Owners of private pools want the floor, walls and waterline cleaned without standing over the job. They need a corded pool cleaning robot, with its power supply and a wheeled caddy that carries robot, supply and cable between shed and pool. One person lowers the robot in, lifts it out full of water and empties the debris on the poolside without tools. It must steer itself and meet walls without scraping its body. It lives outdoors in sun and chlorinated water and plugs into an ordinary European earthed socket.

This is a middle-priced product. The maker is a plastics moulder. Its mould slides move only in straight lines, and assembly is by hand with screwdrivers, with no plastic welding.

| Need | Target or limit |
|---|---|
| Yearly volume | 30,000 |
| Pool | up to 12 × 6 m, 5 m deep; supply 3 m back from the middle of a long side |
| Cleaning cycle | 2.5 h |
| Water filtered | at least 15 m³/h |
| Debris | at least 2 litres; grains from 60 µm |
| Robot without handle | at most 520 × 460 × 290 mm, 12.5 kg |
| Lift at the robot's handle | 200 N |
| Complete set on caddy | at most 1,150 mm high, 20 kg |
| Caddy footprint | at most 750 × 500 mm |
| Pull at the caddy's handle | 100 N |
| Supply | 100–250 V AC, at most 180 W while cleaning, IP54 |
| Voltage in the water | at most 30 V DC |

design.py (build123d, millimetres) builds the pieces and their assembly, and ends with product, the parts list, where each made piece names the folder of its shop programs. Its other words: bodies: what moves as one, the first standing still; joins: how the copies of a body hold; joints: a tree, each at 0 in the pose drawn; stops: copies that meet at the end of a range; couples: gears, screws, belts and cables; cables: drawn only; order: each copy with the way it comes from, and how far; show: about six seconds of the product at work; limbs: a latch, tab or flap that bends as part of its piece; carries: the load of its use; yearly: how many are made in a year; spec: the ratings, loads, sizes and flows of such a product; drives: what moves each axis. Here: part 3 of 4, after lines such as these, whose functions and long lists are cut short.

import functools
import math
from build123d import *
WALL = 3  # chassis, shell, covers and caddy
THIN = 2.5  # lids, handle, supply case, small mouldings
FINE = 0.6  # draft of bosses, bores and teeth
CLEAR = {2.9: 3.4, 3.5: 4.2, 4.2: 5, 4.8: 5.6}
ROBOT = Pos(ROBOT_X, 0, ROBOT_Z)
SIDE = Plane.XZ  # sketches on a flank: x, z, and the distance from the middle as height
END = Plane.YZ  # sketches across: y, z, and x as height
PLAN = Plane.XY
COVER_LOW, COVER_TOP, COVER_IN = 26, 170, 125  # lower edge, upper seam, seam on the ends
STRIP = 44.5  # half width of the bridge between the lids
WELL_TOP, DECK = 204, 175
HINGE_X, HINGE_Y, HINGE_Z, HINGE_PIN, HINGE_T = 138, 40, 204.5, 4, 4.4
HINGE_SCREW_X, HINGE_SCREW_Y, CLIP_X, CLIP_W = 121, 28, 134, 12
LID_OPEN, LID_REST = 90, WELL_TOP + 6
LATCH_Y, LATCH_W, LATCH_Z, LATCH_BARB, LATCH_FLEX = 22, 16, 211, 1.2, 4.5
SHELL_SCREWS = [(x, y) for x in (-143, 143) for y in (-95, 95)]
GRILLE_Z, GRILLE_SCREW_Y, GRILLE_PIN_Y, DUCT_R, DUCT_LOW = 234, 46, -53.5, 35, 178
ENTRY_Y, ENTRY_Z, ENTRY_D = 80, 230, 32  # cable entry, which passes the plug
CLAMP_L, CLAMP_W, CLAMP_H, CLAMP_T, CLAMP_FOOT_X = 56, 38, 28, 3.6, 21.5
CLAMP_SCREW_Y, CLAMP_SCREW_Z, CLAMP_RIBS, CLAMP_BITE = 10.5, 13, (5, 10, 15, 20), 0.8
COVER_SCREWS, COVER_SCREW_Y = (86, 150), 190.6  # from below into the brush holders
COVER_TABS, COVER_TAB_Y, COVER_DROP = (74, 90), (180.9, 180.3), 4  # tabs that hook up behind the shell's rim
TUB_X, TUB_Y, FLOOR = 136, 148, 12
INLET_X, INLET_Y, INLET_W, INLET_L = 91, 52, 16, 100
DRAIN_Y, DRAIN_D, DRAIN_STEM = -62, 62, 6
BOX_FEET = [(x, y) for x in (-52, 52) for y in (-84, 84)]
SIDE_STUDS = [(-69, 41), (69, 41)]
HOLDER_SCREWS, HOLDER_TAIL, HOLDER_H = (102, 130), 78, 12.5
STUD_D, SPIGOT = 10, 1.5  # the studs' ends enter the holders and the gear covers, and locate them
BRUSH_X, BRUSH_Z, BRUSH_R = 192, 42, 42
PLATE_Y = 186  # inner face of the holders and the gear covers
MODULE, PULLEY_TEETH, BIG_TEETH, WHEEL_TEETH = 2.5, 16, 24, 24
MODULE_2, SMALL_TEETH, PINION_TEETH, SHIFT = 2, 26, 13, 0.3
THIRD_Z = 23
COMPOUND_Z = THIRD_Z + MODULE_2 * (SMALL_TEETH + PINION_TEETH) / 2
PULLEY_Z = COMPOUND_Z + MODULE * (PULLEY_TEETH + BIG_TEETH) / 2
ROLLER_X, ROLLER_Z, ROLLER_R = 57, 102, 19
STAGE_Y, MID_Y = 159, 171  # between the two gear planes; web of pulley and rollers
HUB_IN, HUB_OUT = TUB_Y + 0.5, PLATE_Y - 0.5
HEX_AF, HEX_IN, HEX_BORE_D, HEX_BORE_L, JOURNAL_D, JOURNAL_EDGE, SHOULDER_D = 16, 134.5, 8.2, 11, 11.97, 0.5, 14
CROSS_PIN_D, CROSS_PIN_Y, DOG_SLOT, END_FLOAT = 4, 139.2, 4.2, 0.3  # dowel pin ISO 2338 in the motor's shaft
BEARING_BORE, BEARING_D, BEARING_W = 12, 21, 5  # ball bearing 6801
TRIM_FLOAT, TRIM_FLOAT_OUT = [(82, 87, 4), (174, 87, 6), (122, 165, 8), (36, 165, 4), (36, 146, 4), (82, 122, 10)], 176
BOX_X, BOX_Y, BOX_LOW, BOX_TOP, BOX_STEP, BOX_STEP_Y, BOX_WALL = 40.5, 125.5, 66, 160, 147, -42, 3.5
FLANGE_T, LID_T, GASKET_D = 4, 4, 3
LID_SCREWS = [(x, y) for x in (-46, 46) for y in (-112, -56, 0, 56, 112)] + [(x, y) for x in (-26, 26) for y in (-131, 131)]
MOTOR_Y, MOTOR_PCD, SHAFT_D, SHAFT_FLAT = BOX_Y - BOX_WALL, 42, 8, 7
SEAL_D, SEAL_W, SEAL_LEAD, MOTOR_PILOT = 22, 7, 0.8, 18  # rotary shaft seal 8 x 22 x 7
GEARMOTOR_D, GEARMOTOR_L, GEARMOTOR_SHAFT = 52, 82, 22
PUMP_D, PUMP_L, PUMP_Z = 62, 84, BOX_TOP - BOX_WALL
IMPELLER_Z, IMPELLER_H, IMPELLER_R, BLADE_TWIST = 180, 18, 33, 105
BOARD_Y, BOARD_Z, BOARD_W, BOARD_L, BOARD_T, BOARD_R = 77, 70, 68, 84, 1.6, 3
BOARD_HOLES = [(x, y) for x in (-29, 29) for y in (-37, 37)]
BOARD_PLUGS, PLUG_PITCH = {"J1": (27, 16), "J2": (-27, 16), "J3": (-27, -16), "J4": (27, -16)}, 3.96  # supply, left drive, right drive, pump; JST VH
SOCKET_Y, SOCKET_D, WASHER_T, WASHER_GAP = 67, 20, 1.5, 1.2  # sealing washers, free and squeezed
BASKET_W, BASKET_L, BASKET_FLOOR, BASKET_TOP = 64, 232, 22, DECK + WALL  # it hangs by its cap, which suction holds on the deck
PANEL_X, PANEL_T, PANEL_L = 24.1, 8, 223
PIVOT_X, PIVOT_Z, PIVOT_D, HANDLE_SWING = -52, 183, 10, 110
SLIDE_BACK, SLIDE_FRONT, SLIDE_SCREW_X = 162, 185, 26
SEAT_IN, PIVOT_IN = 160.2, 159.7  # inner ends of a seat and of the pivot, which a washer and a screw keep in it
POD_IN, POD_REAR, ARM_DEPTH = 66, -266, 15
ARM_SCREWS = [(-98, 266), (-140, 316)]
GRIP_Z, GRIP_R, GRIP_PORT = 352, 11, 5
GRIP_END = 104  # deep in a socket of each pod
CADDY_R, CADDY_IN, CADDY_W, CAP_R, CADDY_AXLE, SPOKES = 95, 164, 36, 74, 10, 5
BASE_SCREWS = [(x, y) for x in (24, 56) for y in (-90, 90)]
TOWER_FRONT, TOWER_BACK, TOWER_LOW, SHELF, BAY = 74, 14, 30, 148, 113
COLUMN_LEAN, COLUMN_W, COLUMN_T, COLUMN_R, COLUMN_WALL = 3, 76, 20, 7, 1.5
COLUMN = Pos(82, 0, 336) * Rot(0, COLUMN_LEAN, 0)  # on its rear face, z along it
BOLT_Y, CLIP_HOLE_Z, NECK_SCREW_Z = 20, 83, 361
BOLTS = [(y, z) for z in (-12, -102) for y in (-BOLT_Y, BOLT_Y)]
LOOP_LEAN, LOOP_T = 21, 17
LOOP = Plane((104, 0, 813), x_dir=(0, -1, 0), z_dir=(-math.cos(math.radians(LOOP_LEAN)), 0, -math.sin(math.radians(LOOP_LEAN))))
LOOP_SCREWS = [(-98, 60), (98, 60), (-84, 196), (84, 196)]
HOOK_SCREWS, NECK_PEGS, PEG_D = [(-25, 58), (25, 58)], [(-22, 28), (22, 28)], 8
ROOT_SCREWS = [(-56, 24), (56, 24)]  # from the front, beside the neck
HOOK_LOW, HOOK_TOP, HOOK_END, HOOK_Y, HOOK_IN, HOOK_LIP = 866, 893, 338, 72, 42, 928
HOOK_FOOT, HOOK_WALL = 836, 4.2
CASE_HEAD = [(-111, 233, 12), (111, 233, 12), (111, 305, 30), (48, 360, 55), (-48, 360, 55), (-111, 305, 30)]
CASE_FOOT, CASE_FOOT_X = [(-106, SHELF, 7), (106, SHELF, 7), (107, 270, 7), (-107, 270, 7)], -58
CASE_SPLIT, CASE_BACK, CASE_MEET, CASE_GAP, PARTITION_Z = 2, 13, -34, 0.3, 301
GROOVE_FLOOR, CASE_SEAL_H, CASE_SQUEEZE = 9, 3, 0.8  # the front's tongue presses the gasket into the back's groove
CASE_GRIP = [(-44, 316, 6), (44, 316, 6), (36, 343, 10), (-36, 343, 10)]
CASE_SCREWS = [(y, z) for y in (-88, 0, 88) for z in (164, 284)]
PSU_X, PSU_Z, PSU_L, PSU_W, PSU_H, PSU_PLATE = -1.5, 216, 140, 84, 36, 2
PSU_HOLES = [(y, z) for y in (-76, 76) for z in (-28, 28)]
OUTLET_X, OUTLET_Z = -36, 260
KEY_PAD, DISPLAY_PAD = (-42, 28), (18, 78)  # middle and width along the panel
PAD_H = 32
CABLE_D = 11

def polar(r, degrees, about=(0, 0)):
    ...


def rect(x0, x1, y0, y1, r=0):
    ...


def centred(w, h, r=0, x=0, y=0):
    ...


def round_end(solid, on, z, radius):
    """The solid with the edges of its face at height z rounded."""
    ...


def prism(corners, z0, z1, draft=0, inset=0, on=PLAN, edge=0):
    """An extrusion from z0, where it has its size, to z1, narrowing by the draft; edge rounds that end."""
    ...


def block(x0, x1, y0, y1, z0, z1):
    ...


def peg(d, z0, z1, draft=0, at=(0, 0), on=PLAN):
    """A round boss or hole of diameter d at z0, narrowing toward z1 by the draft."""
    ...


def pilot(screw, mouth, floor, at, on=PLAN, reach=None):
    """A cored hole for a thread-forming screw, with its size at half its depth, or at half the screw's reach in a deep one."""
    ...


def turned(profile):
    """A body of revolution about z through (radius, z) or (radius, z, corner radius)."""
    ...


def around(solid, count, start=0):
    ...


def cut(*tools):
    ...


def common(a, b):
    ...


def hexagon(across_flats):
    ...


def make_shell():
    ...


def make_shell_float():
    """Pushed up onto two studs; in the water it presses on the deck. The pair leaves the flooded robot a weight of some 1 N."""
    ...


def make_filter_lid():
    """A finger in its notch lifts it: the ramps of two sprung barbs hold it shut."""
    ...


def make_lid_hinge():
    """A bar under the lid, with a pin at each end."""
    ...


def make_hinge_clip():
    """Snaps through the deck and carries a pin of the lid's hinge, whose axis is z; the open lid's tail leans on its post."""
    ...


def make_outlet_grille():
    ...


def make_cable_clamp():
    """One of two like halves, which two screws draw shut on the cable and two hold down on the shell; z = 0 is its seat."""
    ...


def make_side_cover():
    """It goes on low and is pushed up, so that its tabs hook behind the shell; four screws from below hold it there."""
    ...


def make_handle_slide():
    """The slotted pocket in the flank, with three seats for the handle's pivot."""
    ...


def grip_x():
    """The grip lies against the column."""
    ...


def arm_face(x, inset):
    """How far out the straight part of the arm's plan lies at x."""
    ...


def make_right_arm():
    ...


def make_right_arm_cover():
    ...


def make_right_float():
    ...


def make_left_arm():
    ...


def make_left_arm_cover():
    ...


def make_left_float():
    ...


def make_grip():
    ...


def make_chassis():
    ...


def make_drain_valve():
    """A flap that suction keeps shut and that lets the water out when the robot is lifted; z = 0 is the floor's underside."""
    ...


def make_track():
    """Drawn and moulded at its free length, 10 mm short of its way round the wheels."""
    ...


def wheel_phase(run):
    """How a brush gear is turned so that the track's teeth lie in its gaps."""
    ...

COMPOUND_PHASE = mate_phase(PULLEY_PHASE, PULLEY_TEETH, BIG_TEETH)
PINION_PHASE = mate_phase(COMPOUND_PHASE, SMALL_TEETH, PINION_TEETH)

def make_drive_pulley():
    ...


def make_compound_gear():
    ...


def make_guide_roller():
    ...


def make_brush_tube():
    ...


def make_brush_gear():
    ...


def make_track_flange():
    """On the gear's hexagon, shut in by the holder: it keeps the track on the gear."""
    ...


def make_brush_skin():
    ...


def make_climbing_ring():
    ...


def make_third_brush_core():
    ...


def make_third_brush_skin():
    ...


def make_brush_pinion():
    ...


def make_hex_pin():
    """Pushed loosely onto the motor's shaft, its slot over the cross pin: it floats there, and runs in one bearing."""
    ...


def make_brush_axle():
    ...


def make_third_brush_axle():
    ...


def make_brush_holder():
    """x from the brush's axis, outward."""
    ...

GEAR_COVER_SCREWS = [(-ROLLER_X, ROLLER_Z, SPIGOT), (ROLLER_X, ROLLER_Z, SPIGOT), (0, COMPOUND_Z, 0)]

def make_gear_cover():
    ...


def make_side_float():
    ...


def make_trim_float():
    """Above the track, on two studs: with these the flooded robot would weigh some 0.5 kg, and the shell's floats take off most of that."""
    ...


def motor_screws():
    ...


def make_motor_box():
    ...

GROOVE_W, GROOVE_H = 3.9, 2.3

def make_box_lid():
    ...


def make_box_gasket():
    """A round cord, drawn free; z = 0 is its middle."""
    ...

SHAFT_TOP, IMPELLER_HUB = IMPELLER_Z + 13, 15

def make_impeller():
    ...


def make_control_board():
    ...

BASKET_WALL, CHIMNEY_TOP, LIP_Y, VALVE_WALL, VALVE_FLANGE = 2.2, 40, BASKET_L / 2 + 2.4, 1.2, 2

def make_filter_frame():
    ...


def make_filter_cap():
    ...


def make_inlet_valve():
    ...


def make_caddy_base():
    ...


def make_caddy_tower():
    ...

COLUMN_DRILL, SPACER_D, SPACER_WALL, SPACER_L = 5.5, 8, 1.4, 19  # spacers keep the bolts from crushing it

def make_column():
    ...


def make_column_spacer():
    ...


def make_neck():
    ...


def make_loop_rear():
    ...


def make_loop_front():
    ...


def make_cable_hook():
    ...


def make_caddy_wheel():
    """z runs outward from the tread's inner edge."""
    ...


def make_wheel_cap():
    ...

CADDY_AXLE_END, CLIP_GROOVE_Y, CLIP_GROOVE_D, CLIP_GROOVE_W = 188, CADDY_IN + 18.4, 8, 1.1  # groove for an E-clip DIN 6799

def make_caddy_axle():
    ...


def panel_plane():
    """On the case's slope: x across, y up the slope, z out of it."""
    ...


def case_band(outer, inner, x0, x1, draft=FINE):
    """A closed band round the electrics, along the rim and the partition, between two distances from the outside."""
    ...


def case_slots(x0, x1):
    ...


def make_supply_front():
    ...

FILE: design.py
def case_back(inset=0):
    head, foot = (prism(corners, CASE_SPLIT + CASE_GAP - bool(inset), CASE_BACK - inset, 2, inset, END, edge=3.2 - inset) for corners in (CASE_HEAD, CASE_FOOT))
    return head.fuse(foot).cut(prism(CASE_GRIP, CASE_SPLIT - 2, CASE_BACK + 1, -3, -inset, END))


def make_supply_back():
    with BuildPart() as back:
        add(case_back())
        cut(case_back(THIN))
        add(common(case_band(-0.2, 4.6, CASE_BACK - 2, CASE_SPLIT + CASE_GAP), case_back(0.6)))
        cut(case_band(1.15, 3.25, CASE_SPLIT, GROOVE_FLOOR))
        add([peg(14.4, CASE_BACK - 1, CASE_MEET, FINE, p, END) for p in CASE_SCREWS] + [peg(8, CASE_BACK - 1, PSU_X, FINE, (y, PSU_Z + z), END) for y, z in PSU_HOLES])
        cut(*(peg(9.8, CASE_BACK + 1, CASE_MEET + WALL, FINE, p, END) for p in CASE_SCREWS), *(peg(CLEAR[4.2], CASE_MEET + WALL + 1, CASE_MEET - 1, at=p, on=END) for p in CASE_SCREWS))
        cut(*(pilot(3.5, PSU_X - 1, CASE_BACK - 2, (y, PSU_Z + z), END) for y, z in PSU_HOLES), *case_slots(CASE_SPLIT + 4, CASE_BACK + 1))
    return back.part


def make_supply_gasket():
    """In the back's groove, drawn free."""
    with BuildPart() as gasket:
        add(case_band(1.3, 3.1, GROOVE_FLOOR - CASE_SEAL_H, GROOVE_FLOOR, 0))
    return gasket.part


# ================================================================ bought parts
def pan_screw(d, length, head_d, head_h, tip_d, tip_l):
    with BuildPart() as screw:
        add(turned([(0, -length), (tip_d / 2, -length), (d / 2, tip_l - length), (d / 2, 0), (head_d / 2, 0), (head_d / 2, head_h, head_h / 2), (0, head_h)]))
        cut(prism(centred(head_d * 0.55, d / 4.5), head_h + 0.1, head_h * 0.45), prism(centred(d / 4.5, head_d * 0.55), head_h + 0.1, head_h * 0.45))
    return screw.part


def tapping_screw(d, length):
    return pan_screw(d, length, 1.9 * d, 0.83 * d, 0.2 * d, 0.8 * d)


def machine_screw(d, length):
    """ISO 7045."""
    return pan_screw(d, length, *{4: (8, 3.1), 5: (9.5, 3.7)}[d], 0.77 * d, 0.12 * d)


def ring(bore, outside, width):
    with BuildPart() as part:
        with BuildSketch():
            Circle(outside / 2)
            Circle(bore / 2, mode=Mode.SUBTRACT)
        extrude(amount=width)
    return part.part


def make_cap_nut():
    with BuildPart() as nut:
        add([prism(hexagon(8), 0, 4), turned([(0, 4), (3.8, 4), (3.8, 10, 3.7), (0, 10)])])
        cut(peg(5, -1, 7.5))
    return nut.part


def make_e_clip():
    with BuildPart() as clip:
        add(ring(CLIP_GROOVE_D, 16, 1))
        cut(prism([(0, -3.4, 0), (9, -4.6, 0), (9, 4.6, 0), (0, 3.4, 0)], -1, 2))
    return clip.part


def make_shaft_seal():
    """Drawn free: its rubber case is 0.3 over the bore, its lips 0.5 under the shaft."""
    r, R = (SHAFT_D - 0.5) / 2, (SEAL_D + 0.3) / 2
    with BuildPart() as seal:
        add(turned([(R - 0.5, 0), (R, 0.7), (R, SEAL_W - 0.7), (R - 0.5, SEAL_W), (R - 2, SEAL_W), (R - 2, 2), (r + 2.2, 2), (r + 2.6, 6.6), (r + 1.6, 6.6), (r, 5), (r + 1.3, 2), (r, 0.7), (r + 1.5, 0)]))
    return seal.part


def motor_threads():
    return [{"male": False, "d": 4, "pitch": 0.7, "from": [x, y, 0], "to": [x, y, -8]} for x, y in motor_screws()]


def make_gearmotor():
    """Its face lies on z = 0."""
    with BuildPart() as motor:
        add([prism(centred(54, 54, 6), 0, -6), peg(GEARMOTOR_D, -6, -34), round_end(peg(GEARMOTOR_D - 1, -34, -GEARMOTOR_L), PLAN, -GEARMOTOR_L, 2)])
        add([peg(MOTOR_PILOT - 0.1, 0, 3), peg(14, -GEARMOTOR_L, -GEARMOTOR_L - 2), *(prism(centred(0.8, 4.8, 0, x), -GEARMOTOR_L, -GEARMOTOR_L - 5) for x in (-17, 17))])
        cut(peg(SHAFT_D + 0.2, 4, -12), *(peg(4, 1, -8, at=p) for p in motor_screws()))
    return motor.part


def motor_shaft(length):
    return turned([(0, -11.8), (SHAFT_D / 2, -11.8), (SHAFT_D / 2, length - 1.2), (SHAFT_D / 2 - 0.6, length), (0, length)])


def make_gearmotor_shaft():
    with BuildPart() as shaft:
        add(motor_shaft(GEARMOTOR_SHAFT))
        cut(peg(CROSS_PIN_D - 0.02, -SHAFT_D, SHAFT_D, at=(0, CROSS_PIN_Y - MOTOR_Y), on=SIDE))
    return shaft.part


def make_pump_motor():
    """Its face lies on z = 0; the brush holders stand out of its end cap."""
    with BuildPart() as motor:
        add([round_end(peg(PUMP_D, 0, -PUMP_L), PLAN, -PUMP_L, 3), peg(MOTOR_PILOT - 0.1, 0, 3), peg(20, -PUMP_L, -PUMP_L - 3)])
        add(around(prism(rect(18, 38, -5, 5), -PUMP_L + 8, -PUMP_L - 2), 2, 35))
        cut(peg(SHAFT_D + 0.2, 4, -12), *(peg(4, 1, -8, at=p) for p in motor_screws()))
    return motor.part


def make_pump_shaft():
    length = SHAFT_TOP - PUMP_Z
    with BuildPart() as shaft:
        add(motor_shaft(length))
        cut(block(-5, 5, SHAFT_FLAT - SHAFT_D / 2, 5, IMPELLER_Z - 2 - PUMP_Z, length + 1), peg(4, length + 1, length - 10))
    return shaft.part


def make_socket():
    """Sealed two-pole panel socket with a key; its flange lies on z = 0."""
    with BuildPart() as socket:
        add(turned([(0, -12), (SOCKET_D / 2, -12), (SOCKET_D / 2, 0), (16, 0), (16, 3), (12, 3), (12, 12), (9, 12), (9, 3), (0, 3)]))
        add([peg(2.4, -12, -15, at=(x, 0)) for x in (-4, 4)] + [prism(rect(-1, 1, 7.6, 9.5), 2, 12)])
    return socket.part


def socket_nut(thread):
    with BuildPart() as nut:
        add(prism(hexagon(thread + 5), 0, 4))
        cut(peg(thread, -1, 5))
    return nut.part


def make_plug():
    """Keyed plug with its locking ring, in the socket's coordinates."""
    with BuildPart() as plug:
        add(turned([(0, 3), (8.9, 3), (8.9, 12), (12, 12), (12, 4), (15, 4), (15, 17, 1.5), (11, 17), (10, 28, 3), (0, 28)]))
        cut(prism(rect(-1.2, 1.2, 7.4, 9), 2, 12), *around(peg(2.4, 6, 18, at=(15.4, 0)), 12))
    return plug.part


def make_cross_pin():
    with BuildPart() as pin:
        Cylinder(CROSS_PIN_D / 2, HEX_AF, align=(Align.CENTER, Align.CENTER, Align.MIN))
        chamfer(pin.edges().filter_by(GeomType.CIRCLE), 0.4)
    return pin.part


SWIVEL_L = 156


def make_swivel_housing():
    with BuildPart() as housing:
        add(turned([(0, 66), (3.25, 66), (3.25, 0), (8, 0), (15, 7, 4), (17.5, 8), (17.5, 20), (16, 21), (16, 112, 4), (12, 120), (7, 120), (7, 70), (0, 70)]))
        add(around(prism(rect(16.5, 18.6, -1.5, 1.5), 9, 19), 6))
    return housing.part


def make_swivel_rotor():
    with BuildPart() as rotor:
        add([turned([(0, 70.2), (6.9, 70.2), (6.9, 120.3), (10, 120.3), (10, 136), (8.5, 137), (8.5, SWIVEL_L, 2), (3.25, SWIVEL_L), (3.25, 110), (0, 110)]), prism(hexagon(22), 122, 133)])
    return rotor.part


def make_filter_panel():
    """Pleated medium in its frame; z from its lower edge."""
    height, pleats, half = BASKET_TOP - BASKET_FLOOR - BASKET_WALL - 0.5, 34, PANEL_L / 2 - 10
    fold = [(PANEL_T / 2 - 1.2 if k % 2 else 0.4 - PANEL_T / 2, half * (k / pleats - 1)) for k in range(2 * pleats + 1)]
    with BuildPart() as panel:
        add(prism(centred(PANEL_T, PANEL_L, 2.8), 0, height))
        cut(block(-5, 5, -half, half, 10, height - 10))
        add(prism([(x, y, 0) for x, y in fold] + [(x + 0.8, y, 0) for x, y in fold[::-1]], 9, height - 9))
    return panel.part


def make_desiccant():
    with BuildPart() as sachet:
        add(prism(centred(40, 55, 5), 0, 9, 10, edge=3))
    return sachet.part


def make_power_module():
    """Potted in a finned aluminium case; z from the underside of its base plate."""
    with BuildPart() as module:
        add([prism(centred(PSU_L + 24, PSU_W, 3), 0, PSU_PLATE), prism(centred(PSU_L, PSU_W, 3), 0, PSU_H - 6)])
        add([prism(centred(2, PSU_W, 0, x), 1, PSU_H) for x in range(-60, 61, 12)] + [prism(centred(10, 16, 0, hand * (PSU_L / 2 + 4)), 1, 11) for hand in (-1, 1)])
        cut(*(peg(CLEAR[3.5], -1, PSU_PLATE + 1, at=p) for p in PSU_HOLES))
    return module.part


def pad_bezel(width):
    with BuildPart() as bezel:
        add(prism(centred(width, PAD_H, 6), -0.8, 0.8))
        cut(prism(centred(width - 12, PAD_H - 13, 3), 0, 1))
    return bezel.part


def pad_face(width):
    with BuildPart() as face:
        add(prism(centred(width - 12, PAD_H - 13, 3), 0, 1))
    return face.part


def make_cord_grip():
    with BuildPart() as grip:
        add([peg(16, -9, 0), prism(hexagon(20), 0, 5), turned([(0, 5), (9.5, 5), (9.5, 20, 4), (0, 20)])])
        cut(peg(7, -10, 21))
    return grip.part


def make_mains_plug():
    """CEE 7/7, pins 4.8 at 19; the cord enters at z = 0."""
    with BuildPart() as plug:
        add([turned([(0, 0), (5.5, 0), (7, 20), (18, 36, 6), (18, 54, 1), (0, 54)]), *(peg(4.8, 54, 73, at=(x, 0)) for x in (-9.5, 9.5))])
    return plug.part


# ================================================================ places
SIDES = {"right": ROBOT, "left": ROBOT * Rot(0, 0, 180)}  # the left flank is the right one turned round
FLANKS = [place * SIDE.location for place in SIDES.values()]
ENDS = list(SIDES.values())  # front, rear
BRUSHES = [flank * Pos(x, BRUSH_Z) * Rot(0, 0, wheel_phase(run)) for flank in FLANKS for x, run in ((BRUSH_X, 6), (-BRUSH_X, 4))]
THIRDS = [flank * Pos(0, THIRD_Z) * Rot(0, 0, PINION_PHASE) for flank in FLANKS]
DRIVES = [flank * Pos(0, PULLEY_Z) for flank in FLANKS]
HOLDERS = [flank * Pos(0, BRUSH_Z) * Rot(0, 0, turn) * Pos(BRUSH_X, 0) for flank in FLANKS for turn in (0, 180)]
BASKETS = [end * Pos(INLET_X, 0) for end in ENDS]
CADDY_WHEELS = [Pos(0, 0, CADDY_R) * Rot(0, 0, turn) * SIDE.location * Pos(0, 0, CADDY_IN) * Rot(0, 0, 5) for turn in (0, 180)]
FLIP = Rot(180, 0, 0)
OUTLET = SIDE.location * Pos(OUTLET_X, OUTLET_Z, 110.4 + WASHER_GAP)
MAINS_INLET = SIDE.location * Pos(OUTLET_X, OUTLET_Z, -110.4 - WASHER_GAP) * FLIP
CLAMPS = [ROBOT * Pos(0, ENTRY_Y, ENTRY_Z) * Rot(0, 0, turn) for turn in (0, 180)]
PIVOTS = [ROBOT * Pos(PIVOT_X, hand * PIVOT_IN, PIVOT_Z) * Rot(90 * hand, 0, 0) for hand in (-1, 1)]  # on the pivots' ends, z inward
BOX_SOCKET = ROBOT * Pos(0, SOCKET_Y, BOX_TOP + WASHER_GAP)
WASHER_SEAT = Pos(0, 0, -(WASHER_T + WASHER_GAP) / 2)
MODULE_SEAT = END.location * Pos(0, PSU_Z, PSU_X) * Rot(0, 180, 0)
SWIVEL = Plane((110, 243, 614), z_dir=(0, -100, 138)).location
MAINS_PLUG = Plane((190, 250, 18), x_dir=(0, 1, 0), z_dir=(1, 0, 0)).location
GRIP = ROBOT * SIDE.location * Pos(grip_x(), GRIP_Z)


def spot(place, x=0, y=0, z=0):
    return [round(v, 3) for v in (place * Pos(x, y, z)).position]


def way(place, x=0, y=0, z=1):
    return [round(v, 4) for v in (place * Pos(x, y, z)).position - place.position]


def names(piece, *numbers):
    return [f"{piece}-{n}" for n in numbers]


def upto(piece, count, first=1):
    return names(piece, *range(first, first + count))


if __name__ == "__main__":
    side_cover, slide, filter_lid, lid_hinge, hinge_clip = make_side_cover(), make_handle_slide(), make_filter_lid(), make_lid_hinge(), make_hinge_clip()
    track, pulley, compound, roller, pinion, hex_pin = make_track(), make_drive_pulley(), make_compound_gear(), make_guide_roller(), make_brush_pinion(), make_hex_pin()
    brush_tube, brush_gear, brush_skin, climbing_ring, brush_axle = make_brush_tube(), make_brush_gear(), make_brush_skin(), make_climbing_ring(), make_brush_axle()
    third_core, third_skin, holder, gear_cover = make_third_brush_core(), make_third_brush_skin(), make_brush_holder(), make_gear_cover()
    side_float, trim_float, shell_float, track_flange, clamp = make_side_float(), make_trim_float(), make_shell_float(), make_track_flange(), make_cable_clamp()
    filter_frame, filter_cap, filter_panel, inlet_valve, drain_valve = make_filter_frame(), make_filter_cap(), make_filter_panel(), make_inlet_valve(), make_drain_valve()
    gearmotor, gearmotor_shaft, seal, socket, plug, cross_pin = make_gearmotor(), make_gearmotor_shaft(), make_shaft_seal(), make_socket(), make_plug(), make_cross_pin()
    wheel, wheel_cap, spacer, e_clip, cap_nut, lock_nut = make_caddy_wheel(), make_wheel_cap(), make_column_spacer(), make_e_clip(), make_cap_nut(), socket_nut(SOCKET_D)
    inner_ring, outer_ring, spring_washer, pivot_washer = ring(BEARING_BORE, 14.9, BEARING_W), ring(15.3, BEARING_D, BEARING_W), ring(5.1, 9.2, 1.2), ring(4.3, 16, 1.2)
    screw_29x9, screw_35x13, screw_42x16, screw_42x22, screw_48x16 = (tapping_screw(*s) for s in ((2.9, 9.5), (3.5, 13), (4.2, 16), (4.2, 22), (4.8, 16)))
    screw_m4, screw_m5 = machine_screw(4, 10), machine_screw(5, 30)
    assembly = Compound(children=[
        make_caddy_base(),  # Caddy base-1
        make_caddy_tower(),  # Caddy tower-1
        *[Pos(*p, TOWER_LOW) * FLIP * screw_48x16 for p in BASE_SCREWS],  # Caddy screw
        Pos(0, 0, CADDY_R) * SIDE.location * make_caddy_axle(),  # Caddy axle-1
        *[place * wheel for place in CADDY_WHEELS],  # Caddy wheel
        *[place * wheel_cap for place in CADDY_WHEELS],  # Wheel cap
        *[place * Pos(0, 0, CLIP_GROOVE_Y - CADDY_IN + 0.05) * e_clip for place in CADDY_WHEELS],  # Axle clip
        COLUMN * make_column(),  # Column-1
        *[COLUMN * Pos(-WALL, *p) * Rot(0, -90, 0) * screw_m5 for p in BOLTS],  # Column bolt
        *[COLUMN * Pos(COLUMN_WALL, *p) * Rot(0, 90, 0) * spacer for p in BOLTS],  # Column spacer
        *[COLUMN * Pos(COLUMN_WALL + SPACER_L, *p) * Rot(0, 90, 0) * spring_washer for p in BOLTS],  # Spring washer
        *[COLUMN * Pos(COLUMN_WALL + SPACER_L + 1.2, *p) * Rot(0, 90, 0) * cap_nut for p in BOLTS],  # Cap nut
        COLUMN * make_neck(),  # Neck-1
        *[COLUMN * Pos(COLUMN_T, y, NECK_SCREW_Z) * Rot(0, 90, 0) * screw_48x16 for y in (-BOLT_Y, BOLT_Y)],  # Caddy screw
        LOOP.location * make_loop_rear(),  # Loop rear-1
        LOOP.location * make_loop_front(),  # Loop front-1
        *[LOOP.location * Pos(*p, WALL) * screw_42x16 for p in LOOP_SCREWS],  # Loop screw
        *[LOOP.location * Pos(*p, -WALL) * FLIP * screw_42x16 for p in ROOT_SCREWS],  # Loop screw
        make_cable_hook(),  # Cable hook-1
        *[LOOP.location * Pos(*p, -LOOP_T - HOOK_WALL) * FLIP * screw_48x16 for p in HOOK_SCREWS],  # Caddy screw
        make_supply_front(),  # Supply front-1
        make_supply_back(),  # Supply back-1
        make_supply_gasket(),  # Supply gasket-1
        *[END.location * Pos(*p, CASE_MEET + WALL) * screw_42x16 for p in CASE_SCREWS],  # Supply screw
        MODULE_SEAT * make_power_module(),  # Power module-1
        *[MODULE_SEAT * Pos(*p, PSU_PLATE) * screw_35x13 for p in PSU_HOLES],  # Module screw
        panel_plane().location * Pos(KEY_PAD[0], 0) * pad_bezel(KEY_PAD[1]),  # Key bezel-1
        panel_plane().location * Pos(KEY_PAD[0], 0) * pad_face(KEY_PAD[1]),  # Power key-1
        panel_plane().location * Pos(DISPLAY_PAD[0], 0) * pad_bezel(DISPLAY_PAD[1]),  # Display bezel-1
        panel_plane().location * Pos(DISPLAY_PAD[0], 0) * pad_face(DISPLAY_PAD[1]),  # Display window-1
        *[place * socket for place in (OUTLET, BOX_SOCKET)],  # Socket
        *[place * WASHER_SEAT * ring(SOCKET_D, 30, WASHER_T) for place in (OUTLET, BOX_SOCKET)],  # Socket seal
        *[place * Pos(0, 0, -4 - wall - WASHER_GAP) * lock_nut for place, wall in ((OUTLET, THIN + 0.3), (BOX_SOCKET, BOX_WALL))],  # Socket nut
        *[place * plug for place in (OUTLET, BOX_SOCKET)],  # Cable plug
        MAINS_INLET * make_cord_grip(),  # Cord grip-1
        MAINS_INLET * WASHER_SEAT * ring(16, 20, WASHER_T),  # Cord grip seal-1
        MAINS_INLET * Pos(0, 0, -4.3 - THIN - WASHER_GAP) * socket_nut(16),  # Cord grip nut-1
        MAINS_PLUG * make_mains_plug(),  # Mains plug-1
        SWIVEL * make_swivel_housing(),  # Swivel housing-1
        SWIVEL * make_swivel_rotor(),  # Swivel rotor-1
        ROBOT * make_chassis(),  # Chassis-1
        *[end * Pos(INLET_X, DRAIN_Y, FLOOR) * drain_valve for end in ENDS],  # Drain valve
        ROBOT * make_motor_box(),  # Motor box-1
        ROBOT * make_box_lid(),  # Box lid-1
        ROBOT * Pos(0, 0, BOX_LOW - GROOVE_H / 2) * make_box_gasket(),  # Box gasket-1
        *[ROBOT * Pos(*p, BOX_LOW - LID_T) * FLIP * screw_35x13 for p in LID_SCREWS],  # Box screw
        *[ROBOT * Pos(*p, BOX_LOW + FLANGE_T) * screw_42x22 for p in BOX_FEET],  # Unit screw
        *[place * Pos(0, 0, MOTOR_Y) * gearmotor for place in DRIVES],  # Gearmotor
        *[place * Pos(0, 0, MOTOR_Y) * gearmotor_shaft for place in DRIVES],  # Gearmotor shaft
        ROBOT * Pos(0, 0, PUMP_Z) * make_pump_motor(),  # Pump motor-1
        ROBOT * Pos(0, 0, PUMP_Z) * make_pump_shaft(),  # Pump shaft-1
        *[place * seal for place in (*(d * Pos(0, 0, BOX_Y) for d in DRIVES), ROBOT * Pos(0, 0, BOX_TOP))],  # Shaft seal
        *[place * Pos(*p) * screw_m4 for place in (*(d * Pos(0, 0, BOX_Y + 0.8) for d in DRIVES), ROBOT * Pos(0, 0, BOX_TOP)) for p in motor_screws()],  # Motor screw
        ROBOT * Pos(0, BOARD_Y, BOARD_Z) * make_control_board(),  # Control board-1
        *[ROBOT * Pos(x, BOARD_Y + y, BOARD_Z + BOARD_T) * screw_29x9 for x, y in BOARD_HOLES],  # Board screw
        ROBOT * Pos(0, -BOARD_Y, BOX_LOW) * make_desiccant(),  # Desiccant sachet-1
        ROBOT * make_impeller(),  # Impeller-1
        ROBOT * Pos(0, 0, SHAFT_TOP + 3) * screw_m4,  # Impeller screw-1
        *[place * hex_pin for place in DRIVES],  # Hex pin
        *[place * Pos(0, HEX_AF / 2, CROSS_PIN_Y) * Rot(90, 0, 0) * cross_pin for place in DRIVES],  # Cross pin
        *[place * pulley for place in DRIVES],  # Drive pulley

        *[place * Pos(0, 0, PLATE_Y) * inner_ring for place in DRIVES],  # Bearing inner ring
        *[place * Pos(0, 0, PLATE_Y) * outer_ring for place in DRIVES],  # Bearing outer ring
        *[flank * Pos(0, COMPOUND_Z) * Rot(0, 0, COMPOUND_PHASE) * compound for flank in FLANKS],  # Compound gear
        *[flank * Pos(x, ROLLER_Z) * roller for flank in FLANKS for x in (ROLLER_X, -ROLLER_X)],  # Guide roller
        *[place * pinion for place in THIRDS],  # Brush pinion
        *[place * third_core for place in THIRDS],  # Third brush core
        *[place * third_skin for place in THIRDS],  # Third brush skin
        THIRDS[0] * make_third_brush_axle(),  # Third brush axle-1
        *[place * brush_tube for place in BRUSHES],  # Brush tube
        *[place * brush_gear for place in BRUSHES],  # Brush gear
        *[place * brush_skin for place in BRUSHES],  # Brush skin
        *[place * climbing_ring for place in BRUSHES],  # Climbing ring
        *[place * brush_axle for place in BRUSHES[:2]],  # Brush axle
        *[flank * track for flank in FLANKS],  # Track
        *[place * track_flange for place in BRUSHES],  # Track flange
        *[flank * Pos(x, z) * side_float for flank in FLANKS for x, z in SIDE_STUDS],  # Side float
        *[flank * turn * trim_float for flank in FLANKS for turn in (Rot(), Pos(0, 0, TUB_Y + TRIM_FLOAT_OUT) * Rot(0, 180, 0))],  # Trim float
        *[place * holder for place in HOLDERS],  # Brush holder
        *[place * Pos(x - BRUSH_X, 0, PLATE_Y + SPIGOT + THIN) * screw_42x16 for place in HOLDERS for x in HOLDER_SCREWS],  # Holder screw
        *[flank * gear_cover for flank in FLANKS],  # Gear cover
        *[flank * Pos(x, z, PLATE_Y + spigot + THIN) * screw_42x16 for flank in FLANKS for x, z, spigot in GEAR_COVER_SCREWS],  # Gear cover screw
        *[place * side_cover for place in SIDES.values()],  # Side cover
        *[place * Pos(hand * x, -COVER_SCREW_Y, COVER_LOW + 0.42) * FLIP * screw_42x16 for place in SIDES.values() for x in COVER_SCREWS for hand in (-1, 1)],  # Side cover screw
        ROBOT * make_shell(),  # Shell-1
        *[end * shell_float for end in ENDS],  # Shell float
        *[ROBOT * Pos(*p, DECK + WALL) * screw_42x16 for p in SHELL_SCREWS],  # Shell screw
        *[place * clamp for place in CLAMPS],  # Cable clamp
        *[place * END.location * Pos(-CLAMP_SCREW_Y, CLAMP_SCREW_Z, WALL) * screw_35x13 for place in CLAMPS],  # Clamp screw
        *[place * Pos(CLAMP_FOOT_X, 0, CLAMP_T - 0.2) * screw_35x13 for place in CLAMPS],  # Clamp screw
        ROBOT * make_outlet_grille(),  # Outlet grille-1
        *[ROBOT * Pos(0, y, GRILLE_Z + WALL) * screw_35x13 for y in (-GRILLE_SCREW_Y, GRILLE_SCREW_Y)],  # Grille screw
        *[place * filter_frame for place in BASKETS],  # Filter frame
        *[place * inlet_valve for place in BASKETS],  # Inlet valve
        *[place * Rot(0, 0, turn) * Pos(PANEL_X, 0, BASKET_FLOOR + BASKET_WALL + 0.05) * Rot(0, FINE, 0) * filter_panel for place in BASKETS for turn in (0, 180)],  # Filter panel
        *[place * filter_cap for place in BASKETS],  # Filter cap
        *[end * filter_lid for end in ENDS],  # Filter lid
        *[end * lid_hinge for end in ENDS],  # Lid hinge
        *[end * Pos(HINGE_SCREW_X, y, HINGE_Z - HINGE_T / 2) * FLIP * screw_35x13 for end in ENDS for y in (-HINGE_SCREW_Y, HINGE_SCREW_Y)],  # Hinge screw
        *[end * SIDE.location * Pos(HINGE_X, HINGE_Z, y) * hinge_clip for end in ENDS for y in (-HINGE_Y, HINGE_Y)],  # Hinge clip
        *[place * slide for place in SIDES.values()],  # Handle slide
        *[flank * Pos(x, PIVOT_Z, SLIDE_BACK + WALL) * screw_42x16 for flank in FLANKS for x in (-SLIDE_SCREW_X, SLIDE_SCREW_X)],  # Slide screw
        ROBOT * make_right_arm(),  # Right handle arm-1
        ROBOT * make_left_arm(),  # Left handle arm-1
        *[place * pivot_washer for place in PIVOTS],  # Pivot washer
        *[place * Pos(0, 0, 1.2) * screw_42x16 for place in PIVOTS],  # Pivot screw
        GRIP * make_grip(),  # Handle grip-1
        *[GRIP * turn * Pos(x, 0, GRIP_END + WALL) * screw_42x22 for turn in (Rot(), FLIP) for x in (-GRIP_PORT, GRIP_PORT)],  # Grip screw
        ROBOT * make_right_float(),  # Right handle float-1
        ROBOT * make_left_float(),  # Left handle float-1
        ROBOT * make_right_arm_cover(),  # Right arm cover-1
        ROBOT * make_left_arm_cover(),  # Left arm cover-1
        *[ROBOT * Pos(x, hand * arm_face(x, ARM_DEPTH + 1.5), z) * Rot(90 * hand, 0, 0) * screw_35x13 for hand in (-1, 1) for x, z in ARM_SCREWS],  # Arm screw
    ])


# ================================================================ product
GREY, BLUE, SLATE, WHITE, BLACK = "#8f9092 plastic", "#69b2ee plastic", "#3d3d4d plastic", "#e6e4d8 plastic", "#1e1e20 plastic"
MADE = {  # name: folder, material, finish
    "Caddy base": ("caddy_base", "PP", SLATE), "Caddy tower": ("caddy_tower", "PP", SLATE), "Caddy axle": ("caddy_axle", "stainless steel 304", "stainless steel"),
    "Caddy wheel": ("caddy_wheel", "PP", "#2a2a2c plastic"), "Wheel cap": ("wheel_cap", "PP", "#55555f plastic"), "Column": ("column", "aluminium 6063-T6", "aluminium"),
    "Column spacer": ("column_spacer", "stainless steel 304", "stainless steel"),
    "Neck": ("neck", "PP-GF30", SLATE), "Loop rear": ("loop_rear", "PP", SLATE), "Loop front": ("loop_front", "PP", SLATE), "Cable hook": ("cable_hook", "PP-GF30", BLACK),
    "Supply front": ("supply_front", "PC-ABS V0", "#d8dac8 plastic"), "Supply back": ("supply_back", "PC-ABS V0", "#d8dac8 plastic"),
    "Supply gasket": ("supply_gasket", "silicone", "#c4c6b8 rubber"), "Chassis": ("chassis", "ASA", WHITE), "Drain valve": ("drain_valve", "rubber EPDM", "black rubber"),
    "Motor box": ("motor_box", "PBT-GF30", BLACK), "Box lid": ("box_lid", "PBT-GF30", BLACK), "Box gasket": ("box_gasket", "rubber NBR", "black rubber"),
    "Control board": ("control_board", "FR4", "green"), "Impeller": ("impeller", "PA6-GF30", "#e8d9a8 plastic"), "Hex pin": ("hex_pin", "stainless steel 316", "stainless steel"),
    "Drive pulley": ("drive_pulley", "acetal (POM)", WHITE), "Compound gear": ("compound_gear", "acetal (POM)", WHITE), "Guide roller": ("guide_roller", "acetal (POM)", WHITE),
    "Brush pinion": ("brush_pinion", "acetal (POM)", WHITE), "Third brush core": ("third_brush_core", "PP", WHITE), "Third brush skin": ("third_brush_skin", "rubber EPDM", "#b9bab8 rubber"),
    "Third brush axle": ("third_brush_axle", "stainless steel 316", "stainless steel"), "Brush tube": ("brush_tube", "PP", WHITE), "Brush gear": ("brush_gear", "acetal (POM)", "#b5b2b0 plastic"),
    "Brush skin": ("brush_skin", "rubber EPDM", "#77787a rubber"), "Climbing ring": ("climbing_ring", "foam", "#a9a7a8 foam"), "Brush axle": ("brush_axle", "stainless steel 316", "stainless steel"),
    "Track": ("track", "TPU", "#c4c0be rubber"), "Side float": ("side_float", "foam", "white foam"), "Brush holder": ("brush_holder", "acetal (POM)", "#b5b2b0 plastic"),
    "Trim float": ("trim_float", "foam", "white foam"), "Shell float": ("shell_float", "foam", "white foam"), "Track flange": ("track_flange", "acetal (POM)", "#b5b2b0 plastic"), "Cable clamp": ("cable_clamp", "PA6-GF30", BLACK),
    "Gear cover": ("gear_cover", "PC", "clear"), "Side cover": ("side_cover", "ASA", GREY), "Shell": ("shell", "ASA", BLUE), "Outlet grille": ("outlet_grille", "ASA", BLUE),
    "Filter frame": ("filter_frame", "PP", WHITE), "Inlet valve": ("inlet_valve", "silicone", "white rubber"), "Filter cap": ("filter_cap", "PP", WHITE),
    "Filter lid": ("filter_lid", "ASA", GREY), "Lid hinge": ("lid_hinge", "acetal (POM)", GREY),
    "Hinge clip": ("hinge_clip", "acetal (POM)", GREY), "Handle slide": ("handle_slide", "ASA", "#77787a plastic"),
    "Right handle arm": ("right_arm", "ASA", GREY), "Left handle arm": ("left_arm", "ASA", GREY), "Handle grip": ("grip", "ASA", GREY),
    "Right handle float": ("right_float", "foam", "white foam"), "Left handle float": ("left_float", "foam", "white foam"),
    "Right arm cover": ("right_arm_cover", "ASA", BLUE), "Left arm cover": ("left_arm_cover", "ASA", BLUE),
}
SCREWS = {"TAPPING 2.9x9.5": ["Board screw"], "TAPPING 3.5x13": ["Box screw", "Grille screw", "Arm screw", "Hinge screw", "Clamp screw", "Module screw"], "TAPPING 4.2x22": ["Unit screw", "Grip screw"],
          "TAPPING 4.2x16": ["Loop screw", "Supply screw", "Holder screw", "Gear cover screw", "Shell screw", "Slide screw", "Side cover screw", "Pivot screw"], "TAPPING 4.8x16": ["Caddy screw"],
          "ISO7045 M4x10": ["Impeller screw"], "ISO7045 M5x30": ["Column bolt"], "DIN1587 M5": ["Cap nut"], "ISO2338 4x16": ["Cross pin"], "DIN6799 8": ["Axle clip"],
          "BEARING 6801": ["Bearing inner ring", "Bearing outer ring"]}  # the impeller screw goes in with thread lock
GEARMOTOR = "planetary gear motor 52 mm, brushed, 24 V, 100 rpm, 2.5 N m, 1.8 A, 45:1, cross-drilled shaft, with suppression capacitors"
PUMP_MOTOR = "brushed DC motor 62 mm, 24 V, 70 W, 2800 rpm, 0.24 N m, 3.6 A, ball bearings, with suppression capacitors"
SWIVEL_UNIT = "cable swivel, two-pole slip ring, 30 V, 8 A, IP68"
KEY_UNIT, DISPLAY_UNIT = "sealed membrane key, on and off switch, IP54", "timer display module with Wi-Fi, 5 V, IP54"


def bought(name, material, finish, grams, threads=None):
    return {"bought": name, "material": material, "finish": finish, "grams": grams, **({"threads": threads} if threads else {})}


def thread(male, d, pitch, z0, z1):
    return [{"male": male, "d": d, "pitch": pitch, "from": [0, 0, z0], "to": [0, 0, z1]}]


PIECES = {
    **{name: {"folder": folder, "material": material, "finish": finish} for name, (folder, material, finish) in MADE.items()},
    **{name: {"bought": size, "material": "stainless steel 316", "finish": "stainless steel"} for size, uses in SCREWS.items() for name in uses},
    "Motor screw": bought("sealing pan head screw M4 x 10 with O-ring under the head and locking patch, A4", "stainless steel 316", "stainless steel", 2, thread(True, 4, 0.7, 0, -10)),
    "Spring washer": bought("spring washer DIN 127B M5, A2", "stainless steel 304", "stainless steel", 0.4),
    "Gearmotor": bought(GEARMOTOR, "steel and aluminium", "aluminium", 820, motor_threads()),
    "Gearmotor shaft": bought(GEARMOTOR, "stainless steel 316", "stainless steel", 13),
    "Pump motor": bought(PUMP_MOTOR, "steel", "black steel", 1050, motor_threads()),
    "Pump shaft": bought(PUMP_MOTOR, "stainless steel 316", "stainless steel", 18, thread(False, 4, 0.7, SHAFT_TOP - PUMP_Z, SHAFT_TOP - PUMP_Z - 10)),
    "Shaft seal": bought("rotary shaft seal 8 x 22 x 7, twin lip, nbr, stainless spring", "rubber NBR", "black rubber", 5),
    "Desiccant sachet": bought("desiccant sachet 15 g, self-adhesive", "paper", "#b98c5a paper", 15),
    "Socket": bought("sealed panel socket M20, two poles, keyed, 30 V, 10 A, IP68", "PA6-GF30", BLACK, 16, thread(True, SOCKET_D, 1.5, 0, -12) + thread(True, 24, 1.5, 3, 12)),
    "Socket seal": bought("flat sealing washer 20 x 30 x 1.5, EPDM", "rubber EPDM", "black rubber", 0.7),
    "Cord grip seal": bought("flat sealing washer 16 x 20 x 1.5, EPDM", "rubber EPDM", "black rubber", 0.2),
    "Socket nut": bought("panel nut M20 x 1.5", "PA6-GF30", BLACK, 2, thread(False, SOCKET_D, 1.5, 0, 4)),
    "Cable plug": bought("sealed cable plug, two poles, keyed, with locking ring, screw terminals and cord grip, 30 V, 10 A, IP68", "PA6-GF30", BLACK, 22, thread(False, 24, 1.5, 4, 12)),
    "Pivot washer": bought("penny washer M4, 16 x 1.2, A4", "stainless steel 316", "stainless steel", 1.8),
    "Swivel housing": bought(SWIVEL_UNIT, "acetal (POM)", "#eeeee0 plastic", 85),
    "Swivel rotor": bought(SWIVEL_UNIT, "acetal (POM)", "#eeeee0 plastic", 25),
    "Filter panel": bought("pleated polyester filter panel, 50 micron", "polyester", "white fabric", 95),
    "Power module": bought("potted fanless power supply in an aluminium case, 100-250 V AC to 30 V DC, 7.5 A, 225 W, 94 % efficient, case to 90 C, with fuse, remote on and line modem",
                           "aluminium", "aluminium", 680),
    "Key bezel": bought(KEY_UNIT, "PET", "#8d9299 plastic", 2), "Power key": bought(KEY_UNIT, "PET", BLACK, 1),
    "Display bezel": bought(DISPLAY_UNIT, "PET", "#8d9299 plastic", 6), "Display window": bought(DISPLAY_UNIT, "PC", BLACK, 6),
    "Cord grip": bought("cord grip M16 x 1.5 for a 7 mm mains cord, nylon, IP68", "PA6", BLACK, 6, thread(True, 16, 1.5, 0, -9)),
    "Cord grip nut": bought("panel nut M16 x 1.5", "PA6", BLACK, 1.5, thread(False, 16, 1.5, 0, 4)),
    "Mains plug": bought("mains plug CEE 7/7, 250 V, 16 A, moulded on", "PVC", BLACK, 45),
}

UP, DOWN, AHEAD, BACK = [0, 0, 1], [0, 0, -1], [1, 0, 0], [-1, 0, 0]
OUT = [way(flank) for flank in FLANKS]  # outward on the right and on the left
BODIES, JOINTS, COUPLES, DRIVE_LIST = {"caddy and chassis": []}, [], [], []
FRAME = "caddy and chassis"


def hinge(name, copies, at, axis=(0, 1, 0), **more):
    BODIES[name] = copies
    JOINTS.append({"name": name, "type": "hinge", "on": FRAME, "moves": name, "at": at, "axis": list(axis), **more})


for n, side in enumerate(SIDES, 1):
    drive, belt = f"{side} drive", {"belt": f"Track-{n}"}
    hinge(drive, [f"{p}-{n}" for p in ("Gearmotor shaft", "Cross pin", "Hex pin", "Drive pulley", "Bearing inner ring")], spot(DRIVES[n - 1], z=MID_Y))
    DRIVE_LIST.append({"joint": drive, "by": [f"Gearmotor-{n}", f"Gearmotor shaft-{n}"], "rated": 2.5, "peak": 5, "speed": 600})
    for k, (end, x) in enumerate(zip(("front", "rear") if n == 1 else ("rear", "front"), (ROLLER_X, -ROLLER_X)), 2 * n - 1):
        hinge(f"{side} {end} brush", [f"{p}-{k}" for p in ("Brush tube", "Brush gear", "Track flange", "Brush skin", "Climbing ring")], spot(BRUSHES[k - 1], z=MID_Y))
        hinge(f"{side} {end} roller", [f"Guide roller-{k}"], spot(FLANKS[n - 1], x, ROLLER_Z, MID_Y))
        COUPLES += [{"follows": f"{side} {end} brush", "drive": drive, "between": [f"Brush gear-{k}", f"Drive pulley-{n}"], **belt},
                    {"follows": f"{side} {end} roller", "drive": drive, "between": [f"Guide roller-{k}", f"Drive pulley-{n}"], "crossed": True, **belt}]
    hinge(f"{side} compound gear", [f"Compound gear-{n}"], spot(FLANKS[n - 1], 0, COMPOUND_Z, MID_Y))
    hinge(f"{side} third brush", [f"{p}-{n}" for p in ("Brush pinion", "Third brush core", "Third brush skin")], spot(THIRDS[n - 1], z=HUB_IN))
    COUPLES += [{"follows": f"{side} compound gear", "drive": drive, "ratio": -PULLEY_TEETH / BIG_TEETH, "between": [f"Compound gear-{n}", f"Drive pulley-{n}"]},
                {"follows": f"{side} third brush", "drive": f"{side} compound gear", "ratio": -SMALL_TEETH / PINION_TEETH, "between": [f"Brush pinion-{n}", f"Compound gear-{n}"]}]
    hinge(f"{side} caddy wheel", [f"Caddy wheel-{n}", f"Wheel cap-{n}"], spot(CADDY_WHEELS[n - 1]))
hinge("impeller", ["Pump shaft-1", "Impeller-1", "Impeller screw-1"], spot(ROBOT, z=PUMP_Z), UP)
DRIVE_LIST.append({"joint": "impeller", "by": ["Pump motor-1", "Pump shaft-1"], "rated": 0.24, "peak": 0.6, "speed": 16800})
# The handle leans on the column only while parked: off the caddy it falls further back, onto the body
# Its pivots are screwed fast in one of three pairs of seats, square to the travel; along the waterline the robot steers by its two drives
hinge("handle", [f"{hand} {p}-1" for hand in ("Right", "Left") for p in ("handle arm", "handle float", "arm cover")] + ["Handle grip-1", *upto("Grip screw", 4), *upto("Arm screw", 4),
      *upto("Pivot washer", 2), *upto("Pivot screw", 2)],
      spot(ROBOT, PIVOT_X, 0, PIVOT_Z), range=[0, HANDLE_SWING], holds_by="hand")
hinge("front lid", ["Filter lid-1", "Lid hinge-1", *upto("Hinge screw", 2)], spot(ENDS[0], HINGE_X, 0, HINGE_Z), range=[0, LID_OPEN], holds_by="hand", after={"front latch": LATCH_FLEX})
hinge("rear lid", ["Filter lid-2", "Lid hinge-2", *upto("Hinge screw", 2, 3)], spot(ENDS[1], HINGE_X, 0, HINGE_Z), (0, -1, 0), range=[0, LID_OPEN], holds_by="hand", after={"rear latch": LATCH_FLEX})
hinge("swivel", ["Swivel rotor-1"], spot(SWIVEL, z=100), way(SWIVEL))  # each half is potted onto its length of cable
# No finger presses a latch: its ramps bend it as the lid is lifted
LATCHES = [{"name": f"{end} latch", "of": f"Filter lid-{n}", "box": [[STRIP - 2, -LATCH_Y - LATCH_W / 2 - 1, LATCH_Z - 8], [STRIP + 6, LATCH_Y + LATCH_W / 2 + 1, 230]],
            "at": spot(ENDS[n - 1], STRIP + 2, 0, 231), "axis": way(ENDS[n - 1], 0, -1, 0), "range": [0, LATCH_FLEX]} for n, end in ((1, "front"), (2, "rear"))]

JOINS = [["Chassis-1", "Caddy base-1", "rests"], ["Supply front-1", "Caddy tower-1", "rests"], ["Desiccant sachet-1", "Box lid-1", "glue"],
         ["Key bezel-1", "Supply front-1", "glue"], ["Display bezel-1", "Supply front-1", "glue"],
         *([f"Shaft seal-{n}", "Motor box-1", "press"] for n in (1, 2, 3)),
         *([f"{a}-{n}", f"{b}-{n}", how] for n in (1, 2) for a, b, how in (
             ("Wheel cap", "Caddy wheel", "snap"), ("Third brush skin", "Third brush core", "press"), ("Cross pin", "Gearmotor shaft", "press"), ("Bearing outer ring", "Gear cover", "press"),
             ("Inlet valve", "Filter frame", "snap"), ("Filter cap", "Filter frame", "snap"))),
         *([f"{a}-{n}", b, how] for n in (1, 2) for a, b, how in (("Drain valve", "Chassis-1", "snap"), ("Filter cap", "Shell-1", "rests"), ("Shell float", "Shell-1", "press"))),
         *([f"{a}-{n}", f"Brush tube-{n}", "press"] for n in (1, 2, 3, 4) for a in ("Brush skin", "Climbing ring")),
         *([f"{a}-{n}", b, how] for n in (1, 2, 3, 4) for a, b, how in (("Side float", "Chassis-1", "press"), ("Trim float", "Chassis-1", "press"), ("Hinge clip", "Shell-1", "snap")))]


def put(copies, direction=None, travel=40, **more):
    return {"put": [copies] if isinstance(copies, str) else copies, **({"from": list(direction), "travel": travel} if direction else {}), **more}


def group(name, *steps):
    return {"group": name, "steps": list(steps)}


def both(piece, count=1, travel=40, inward=False):
    """The same step on the right flank and on the left."""
    return [put(upto(piece, count, 1 + n * count), [-v if inward else v for v in OUT[n]], travel) for n in (0, 1)]


def scaled(direction, length):
    return [v * length for v in direction]


MOTOR_UNIT = group(  # the shafts pass the seals from the dry side, the way that the lips lean, under a fitting sleeve
    "motor unit", put("Motor box-1"), *both("Shaft seal"), put("Shaft seal-3", UP), put("Socket seal-2", UP), put("Socket-2", UP), put("Socket nut-2", DOWN, 110),
    *(put([f"Gearmotor-{n + 1}", f"Gearmotor shaft-{n + 1}"], path=[scaled(OUT[n], -GEARMOTOR_SHAFT - 2), [0, 0, -100]]) for n in (0, 1)),
    put(["Pump motor-1", "Pump shaft-1"], DOWN, 140), *both("Motor screw", 4), put(upto("Motor screw", 4, 9), UP), put(upto("Cross pin", 2), UP),
    group("box lid", put("Box lid-1"), put("Control board-1", UP), put(upto("Board screw", 4), UP), put("Desiccant sachet-1", UP), put("Box gasket-1", UP)),
    put("@box lid", DOWN), put(upto("Box screw", len(LID_SCREWS)), DOWN), put("Impeller-1", UP), put("Impeller screw-1", UP))
ROBOT_STEPS = [
    put("Chassis-1"), put(upto("Drain valve", 2), DOWN), MOTOR_UNIT, put("@motor unit", UP, 160), put(upto("Unit screw", 4), UP, 130), *both("Hex pin", 1, 70),
    *(step for n in (1, 2) for step in (
        group(f"third brush {n}", put(f"Third brush core-{n}"), put(f"Third brush skin-{n}", OUT[2 - n], 150)), put(f"@third brush {n}", DOWN, 60), put(f"Brush pinion-{n}", OUT[n - 1], 70))),
    put("Third brush axle-1", OUT[0], 400), *both("Compound gear", 1, 50), *both("Drive pulley", 1, 50), *both("Guide roller", 2, 50), *both("Side float", 2, 50),
    *(step for k, (axle, halves, outward) in enumerate((("Brush axle-1", (1, 4), AHEAD), ("Brush axle-2", (2, 3), BACK))) for step in (
        *(group(f"brush {n}", put(f"Brush tube-{n}"), put(f"Climbing ring-{n}", OUT[n < 3], 170), put(f"Brush skin-{n}", OUT[n < 3], 140), put(f"Brush gear-{n}", OUT[n > 2])) for n in halves),
        group(f"roller {k + 1}", put(axle), *(put(f"@brush {n}", OUT[n > 2], 210) for n in halves)), put(f"@roller {k + 1}", outward, 60))),
    *both("Track"), *both("Track flange", 2), *both("Brush holder", 2), *both("Holder screw", 4),
    *(step for n in (1, 2) for step in (
        group(f"gear cover {n}", put(f"Gear cover-{n}"), put([f"Bearing outer ring-{n}", f"Bearing inner ring-{n}"], OUT[2 - n])), put(f"@gear cover {n}", OUT[n - 1]))),
    *both("Gear cover screw", 3), *both("Trim float", 2, 50), put("Cable plug-2", UP), group("shell", put("Shell-1"), put(upto("Shell float", 2), DOWN, 100)), put("@shell", UP, 130), put(upto("Shell screw", 4), UP, 70),
    group("cable clamp", put("Cable clamp-1"), put("Cable clamp-2", BACK), put("Clamp screw-1", AHEAD), put("Clamp screw-2", BACK)), put("@cable clamp", UP), put(upto("Clamp screw", 2, 3), UP),
    put("Outlet grille-1", UP, 70), put(upto("Grille screw", 2), UP),
    *(put(f"Side cover-{n + 1}", path=[[0, 0, -COVER_DROP], scaled(OUT[n], 100)]) for n in (0, 1)), put(upto("Side cover screw", 8), DOWN),
    *(step for n in (1, 2) for step in (
        group(f"filter {n}", put(f"Filter frame-{n}"), put(f"Inlet valve-{n}", DOWN, 85), put(upto("Filter panel", 2, 2 * n - 1), UP, 160), put(f"Filter cap-{n}", UP)), put(f"@filter {n}", UP, 230),
        group(f"lid {n}", put(f"Filter lid-{n}"), put(f"Lid hinge-{n}", DOWN), put(upto("Hinge screw", 2, 2 * n - 1), DOWN),
              *(put(f"Hinge clip-{2 * n - k}", path=[scaled(OUT[k if n == 1 else 1 - k], 7), [0, 0, -40]]) for k in (1, 0))), put(f"@lid {n}", UP, 70))),
    *(group(f"{hand} arm", put(f"{hand} handle arm-1"), *(put(f"{p}-{n}", OUT[2 - n]) for p in ("Handle slide", "Pivot washer", "Pivot screw"))) for n, hand in ((1, "Right"), (2, "Left"))),
    put("@Right arm", OUT[0], 160), put("Handle grip-1", OUT[1], 220), put(upto("Grip screw", 2), OUT[0], 130),
    put("@Left arm", OUT[1], 160), put(upto("Grip screw", 2, 3), OUT[1], 130), *both("Slide screw", 2),
    *(put(f"{hand} {p}-1", OUT[n], 150) for n, hand in enumerate(("Right", "Left")) for p in ("handle float", "arm cover")), *both("Arm screw", 2, 30, True)]
SUPPLY = group(
    "supply", put("Supply front-1"), put(["Key bezel-1", "Power key-1"], panel_plane().z_dir), put(["Display bezel-1", "Display window-1"], panel_plane().z_dir),
    put("Socket seal-1", OUT[0]), put("Socket-1", OUT[0]), put("Socket nut-1", path=[[0, 14, 0], [70, 0, 0]]),
    put("Cord grip seal-1", OUT[1]), put("Cord grip-1", OUT[1]), put("Cord grip nut-1", path=[[0, -14, 0], [70, 0, 0]]),
    group("supply back", put("Supply back-1"), put("Power module-1", BACK, 50), put(upto("Module screw", 4), BACK, 50), put("Supply gasket-1", BACK)), put("@supply back", AHEAD, 60), put(upto("Supply screw", len(CASE_SCREWS)), AHEAD, 70))
LOOP_WAY, COLUMN_WAY = list(LOOP.z_dir), way(COLUMN, 1, 0, 0)
ORDER = [
    put("Caddy base-1"), put("Caddy tower-1", BACK, 120), put(upto("Caddy screw", 4), DOWN, 25), put("Caddy axle-1", OUT[0], 400), *both("Caddy wheel", 1, 70),
    *(put(f"Axle clip-{n + 1}", path=[way(CADDY_WHEELS[n], -15, 0, 0), scaled(OUT[n], 30)]) for n in (0, 1)), *both("Wheel cap"),
    put("Column-1", COLUMN_WAY), put(upto("Column bolt", len(BOLTS)), path=[scaled(COLUMN_WAY, -28), [-80, 0, 0]]), put(upto("Column spacer", len(BOLTS)), COLUMN_WAY),
    put(upto("Spring washer", len(BOLTS)), COLUMN_WAY), put(upto("Cap nut", len(BOLTS)), COLUMN_WAY),
    put("Neck-1", way(COLUMN), 70), put(upto("Caddy screw", 2, 5), COLUMN_WAY), put("Loop rear-1", LOOP_WAY), put("Loop front-1", scaled(LOOP_WAY, -1)), put(upto("Loop screw", 4), LOOP_WAY),
    put(upto("Loop screw", 2, 5), scaled(LOOP_WAY, -1)), put("Cable hook-1", AHEAD), put(upto("Caddy screw", 2, 7), scaled(LOOP_WAY, -1)), SUPPLY, put("@supply", path=[[0, 0, 7.5], [-100, 0, 0]]), put("Cable plug-1", OUT[0]), put("Mains plug-1", OUT[1]),
    group("robot", *ROBOT_STEPS), put("@robot", path=[[14, 0, 20], [520, 0, 0]]), put(["Swivel housing-1", "Swivel rotor-1"], OUT[1])]


def lead(d, finish, *points):
    """A cable on the standing body through points, each with its direction or along its neighbours."""
    places = [Vector(p[0] if len(p) == 2 else p) for p in points]
    ways = [Vector(p[1]) if len(p) == 2 else places[min(k + 1, len(places) - 1)] - places[max(k - 1, 0)] for k, p in enumerate(points)]
    return {"d": d, "finish": finish, "through": [[FRAME, [round(v, 2) for v in p], [round(v, 3) for v in w.normalized()]] for p, w in zip(places, ways)]}


COIL_X, COIL_TURNS, COIL_PITCH = 214, 12, 18


def coil():
    """The 18 m of floating cable in four layers over the hook, each turn hanging a little differently."""
    points = []
    for k in range(COIL_TURNS):
        layer, slot = divmod(k, 3)
        sway, step = math.sin(2.4 * k), -1 if layer % 2 else 1
        top, low, half = HOOK_TOP + 32 + 17.5 * layer + 4 * sway, 562 - 17 * layer + 7 * sway, 168 + 14 * layer + 6 * math.cos(1.7 * k)
        for a in range(180, -180, -45):
            y, z = polar(1, a)
            x = COIL_X + step * COIL_PITCH * (slot - 1 + (180 - a) / 360 * (slot < 2)) + 5 * sway * (1 - z) - 4 * layer * z
            points.append((x, 6 - y * half * (1 - 0.1 * z * (z < 0)) + 4 * sway * (1 - z), (top + low) / 2 + z * (top - low) / 2))
    return points


CABLE_BLUE, WIRE_RED, WIRE_BLACK = "#38478c rubber", "red plastic", "black plastic"


def at_robot(x, y, z):
    return spot(ROBOT, x, y, z)


def from_plug(name, pole):
    x, y = BOARD_PLUGS[name]
    return at_robot(x, BOARD_Y + y + pole * PLUG_PITCH / 2, BOARD_Z + BOARD_T), UP


# Supply rails: mains 100-250 V AC, 2 A, by the mains lead to the power module, which the power key switches and which cuts all drives.
# 30 V DC, 7.5 A, from the power module by socket, plug, floating cable (2 x 1.5 mm2, 0.42 ohm), swivel, plug and socket to J1 of the control board.
# 3.3 V, 50 mA, from the board's regulator, for its controller and gyroscope. 5 V from the power module for the display.
# Left gearmotor: bridge U3, shunt R1, J2. Right gearmotor: bridge U4, shunt R2, J3. Pump motor: switch Q1, shunt R3, J4.
# All are pulsed down to 24 V, and the controller stops one whose current stays high; there are no brakes or encoders.
# It halves the tracks' speed on walls, and slows the pump to keep the floating cable at 5 A.
# The plug passes through the shell's entry; the split clamp is then screwed round the cable and takes its pull, and the cable hangs in a slack bend below it.
# The leads in the motor box and the supply are drawn short: they have 80 mm of slack for opening them
CABLES = [
    lead(CABLE_D, CABLE_BLUE, (spot(BOX_SOCKET, z=28), UP), (at_robot(0, ENTRY_Y, ENTRY_Z), UP), (at_robot(0, ENTRY_Y, ENTRY_Z + CLAMP_H), UP), (290, 70, 416), (222, 54, 426), (160, 50, 422), (134, 54, 384), (126, 72, 304), (114, 125, 240), (110, 262, 226),
         (110, 352, 244), (110, 387, 305), (110, 376, 385), (110, 314, 503)),
    lead(CABLE_D + 1, "black rubber", ((110, 314, 503), (0, -1, 1.7)), ((110, 301, 526), (0, -1, 1.7))),
    lead(6.5, "black rubber", ((110, 301, 526), (0, -1, 1.7)), (spot(SWIVEL), way(SWIVEL)), (spot(SWIVEL, z=66), way(SWIVEL))),
    lead(6.5, "black rubber", (spot(SWIVEL, z=110), way(SWIVEL)), (spot(SWIVEL, z=SWIVEL_L), way(SWIVEL)), (122, 124, 790)),
    lead(CABLE_D + 1, "black rubber", (122, 124, 790), (132, 114, 822)),
    lead(CABLE_D, CABLE_BLUE, (132, 114, 822), (152, 84, 890), (170, 0, 922), (176, -108, 870), (179, -160, 740), (181, -118, 615), (183, 10, 570), (187, 135, 612), *coil(),
         (212, 222, 745), (234, 150, 880), (245, 6, 930), (246, -114, 872), (248, -158, 745), (252, -120, 612), (256, 6, 560), (266, 140, 548), (274, 226, 470), (266, 234, 350), (225, 236, 262), (150, 216, 246), (114, 140, 268), ((112, 40, 282), OUT[0])),
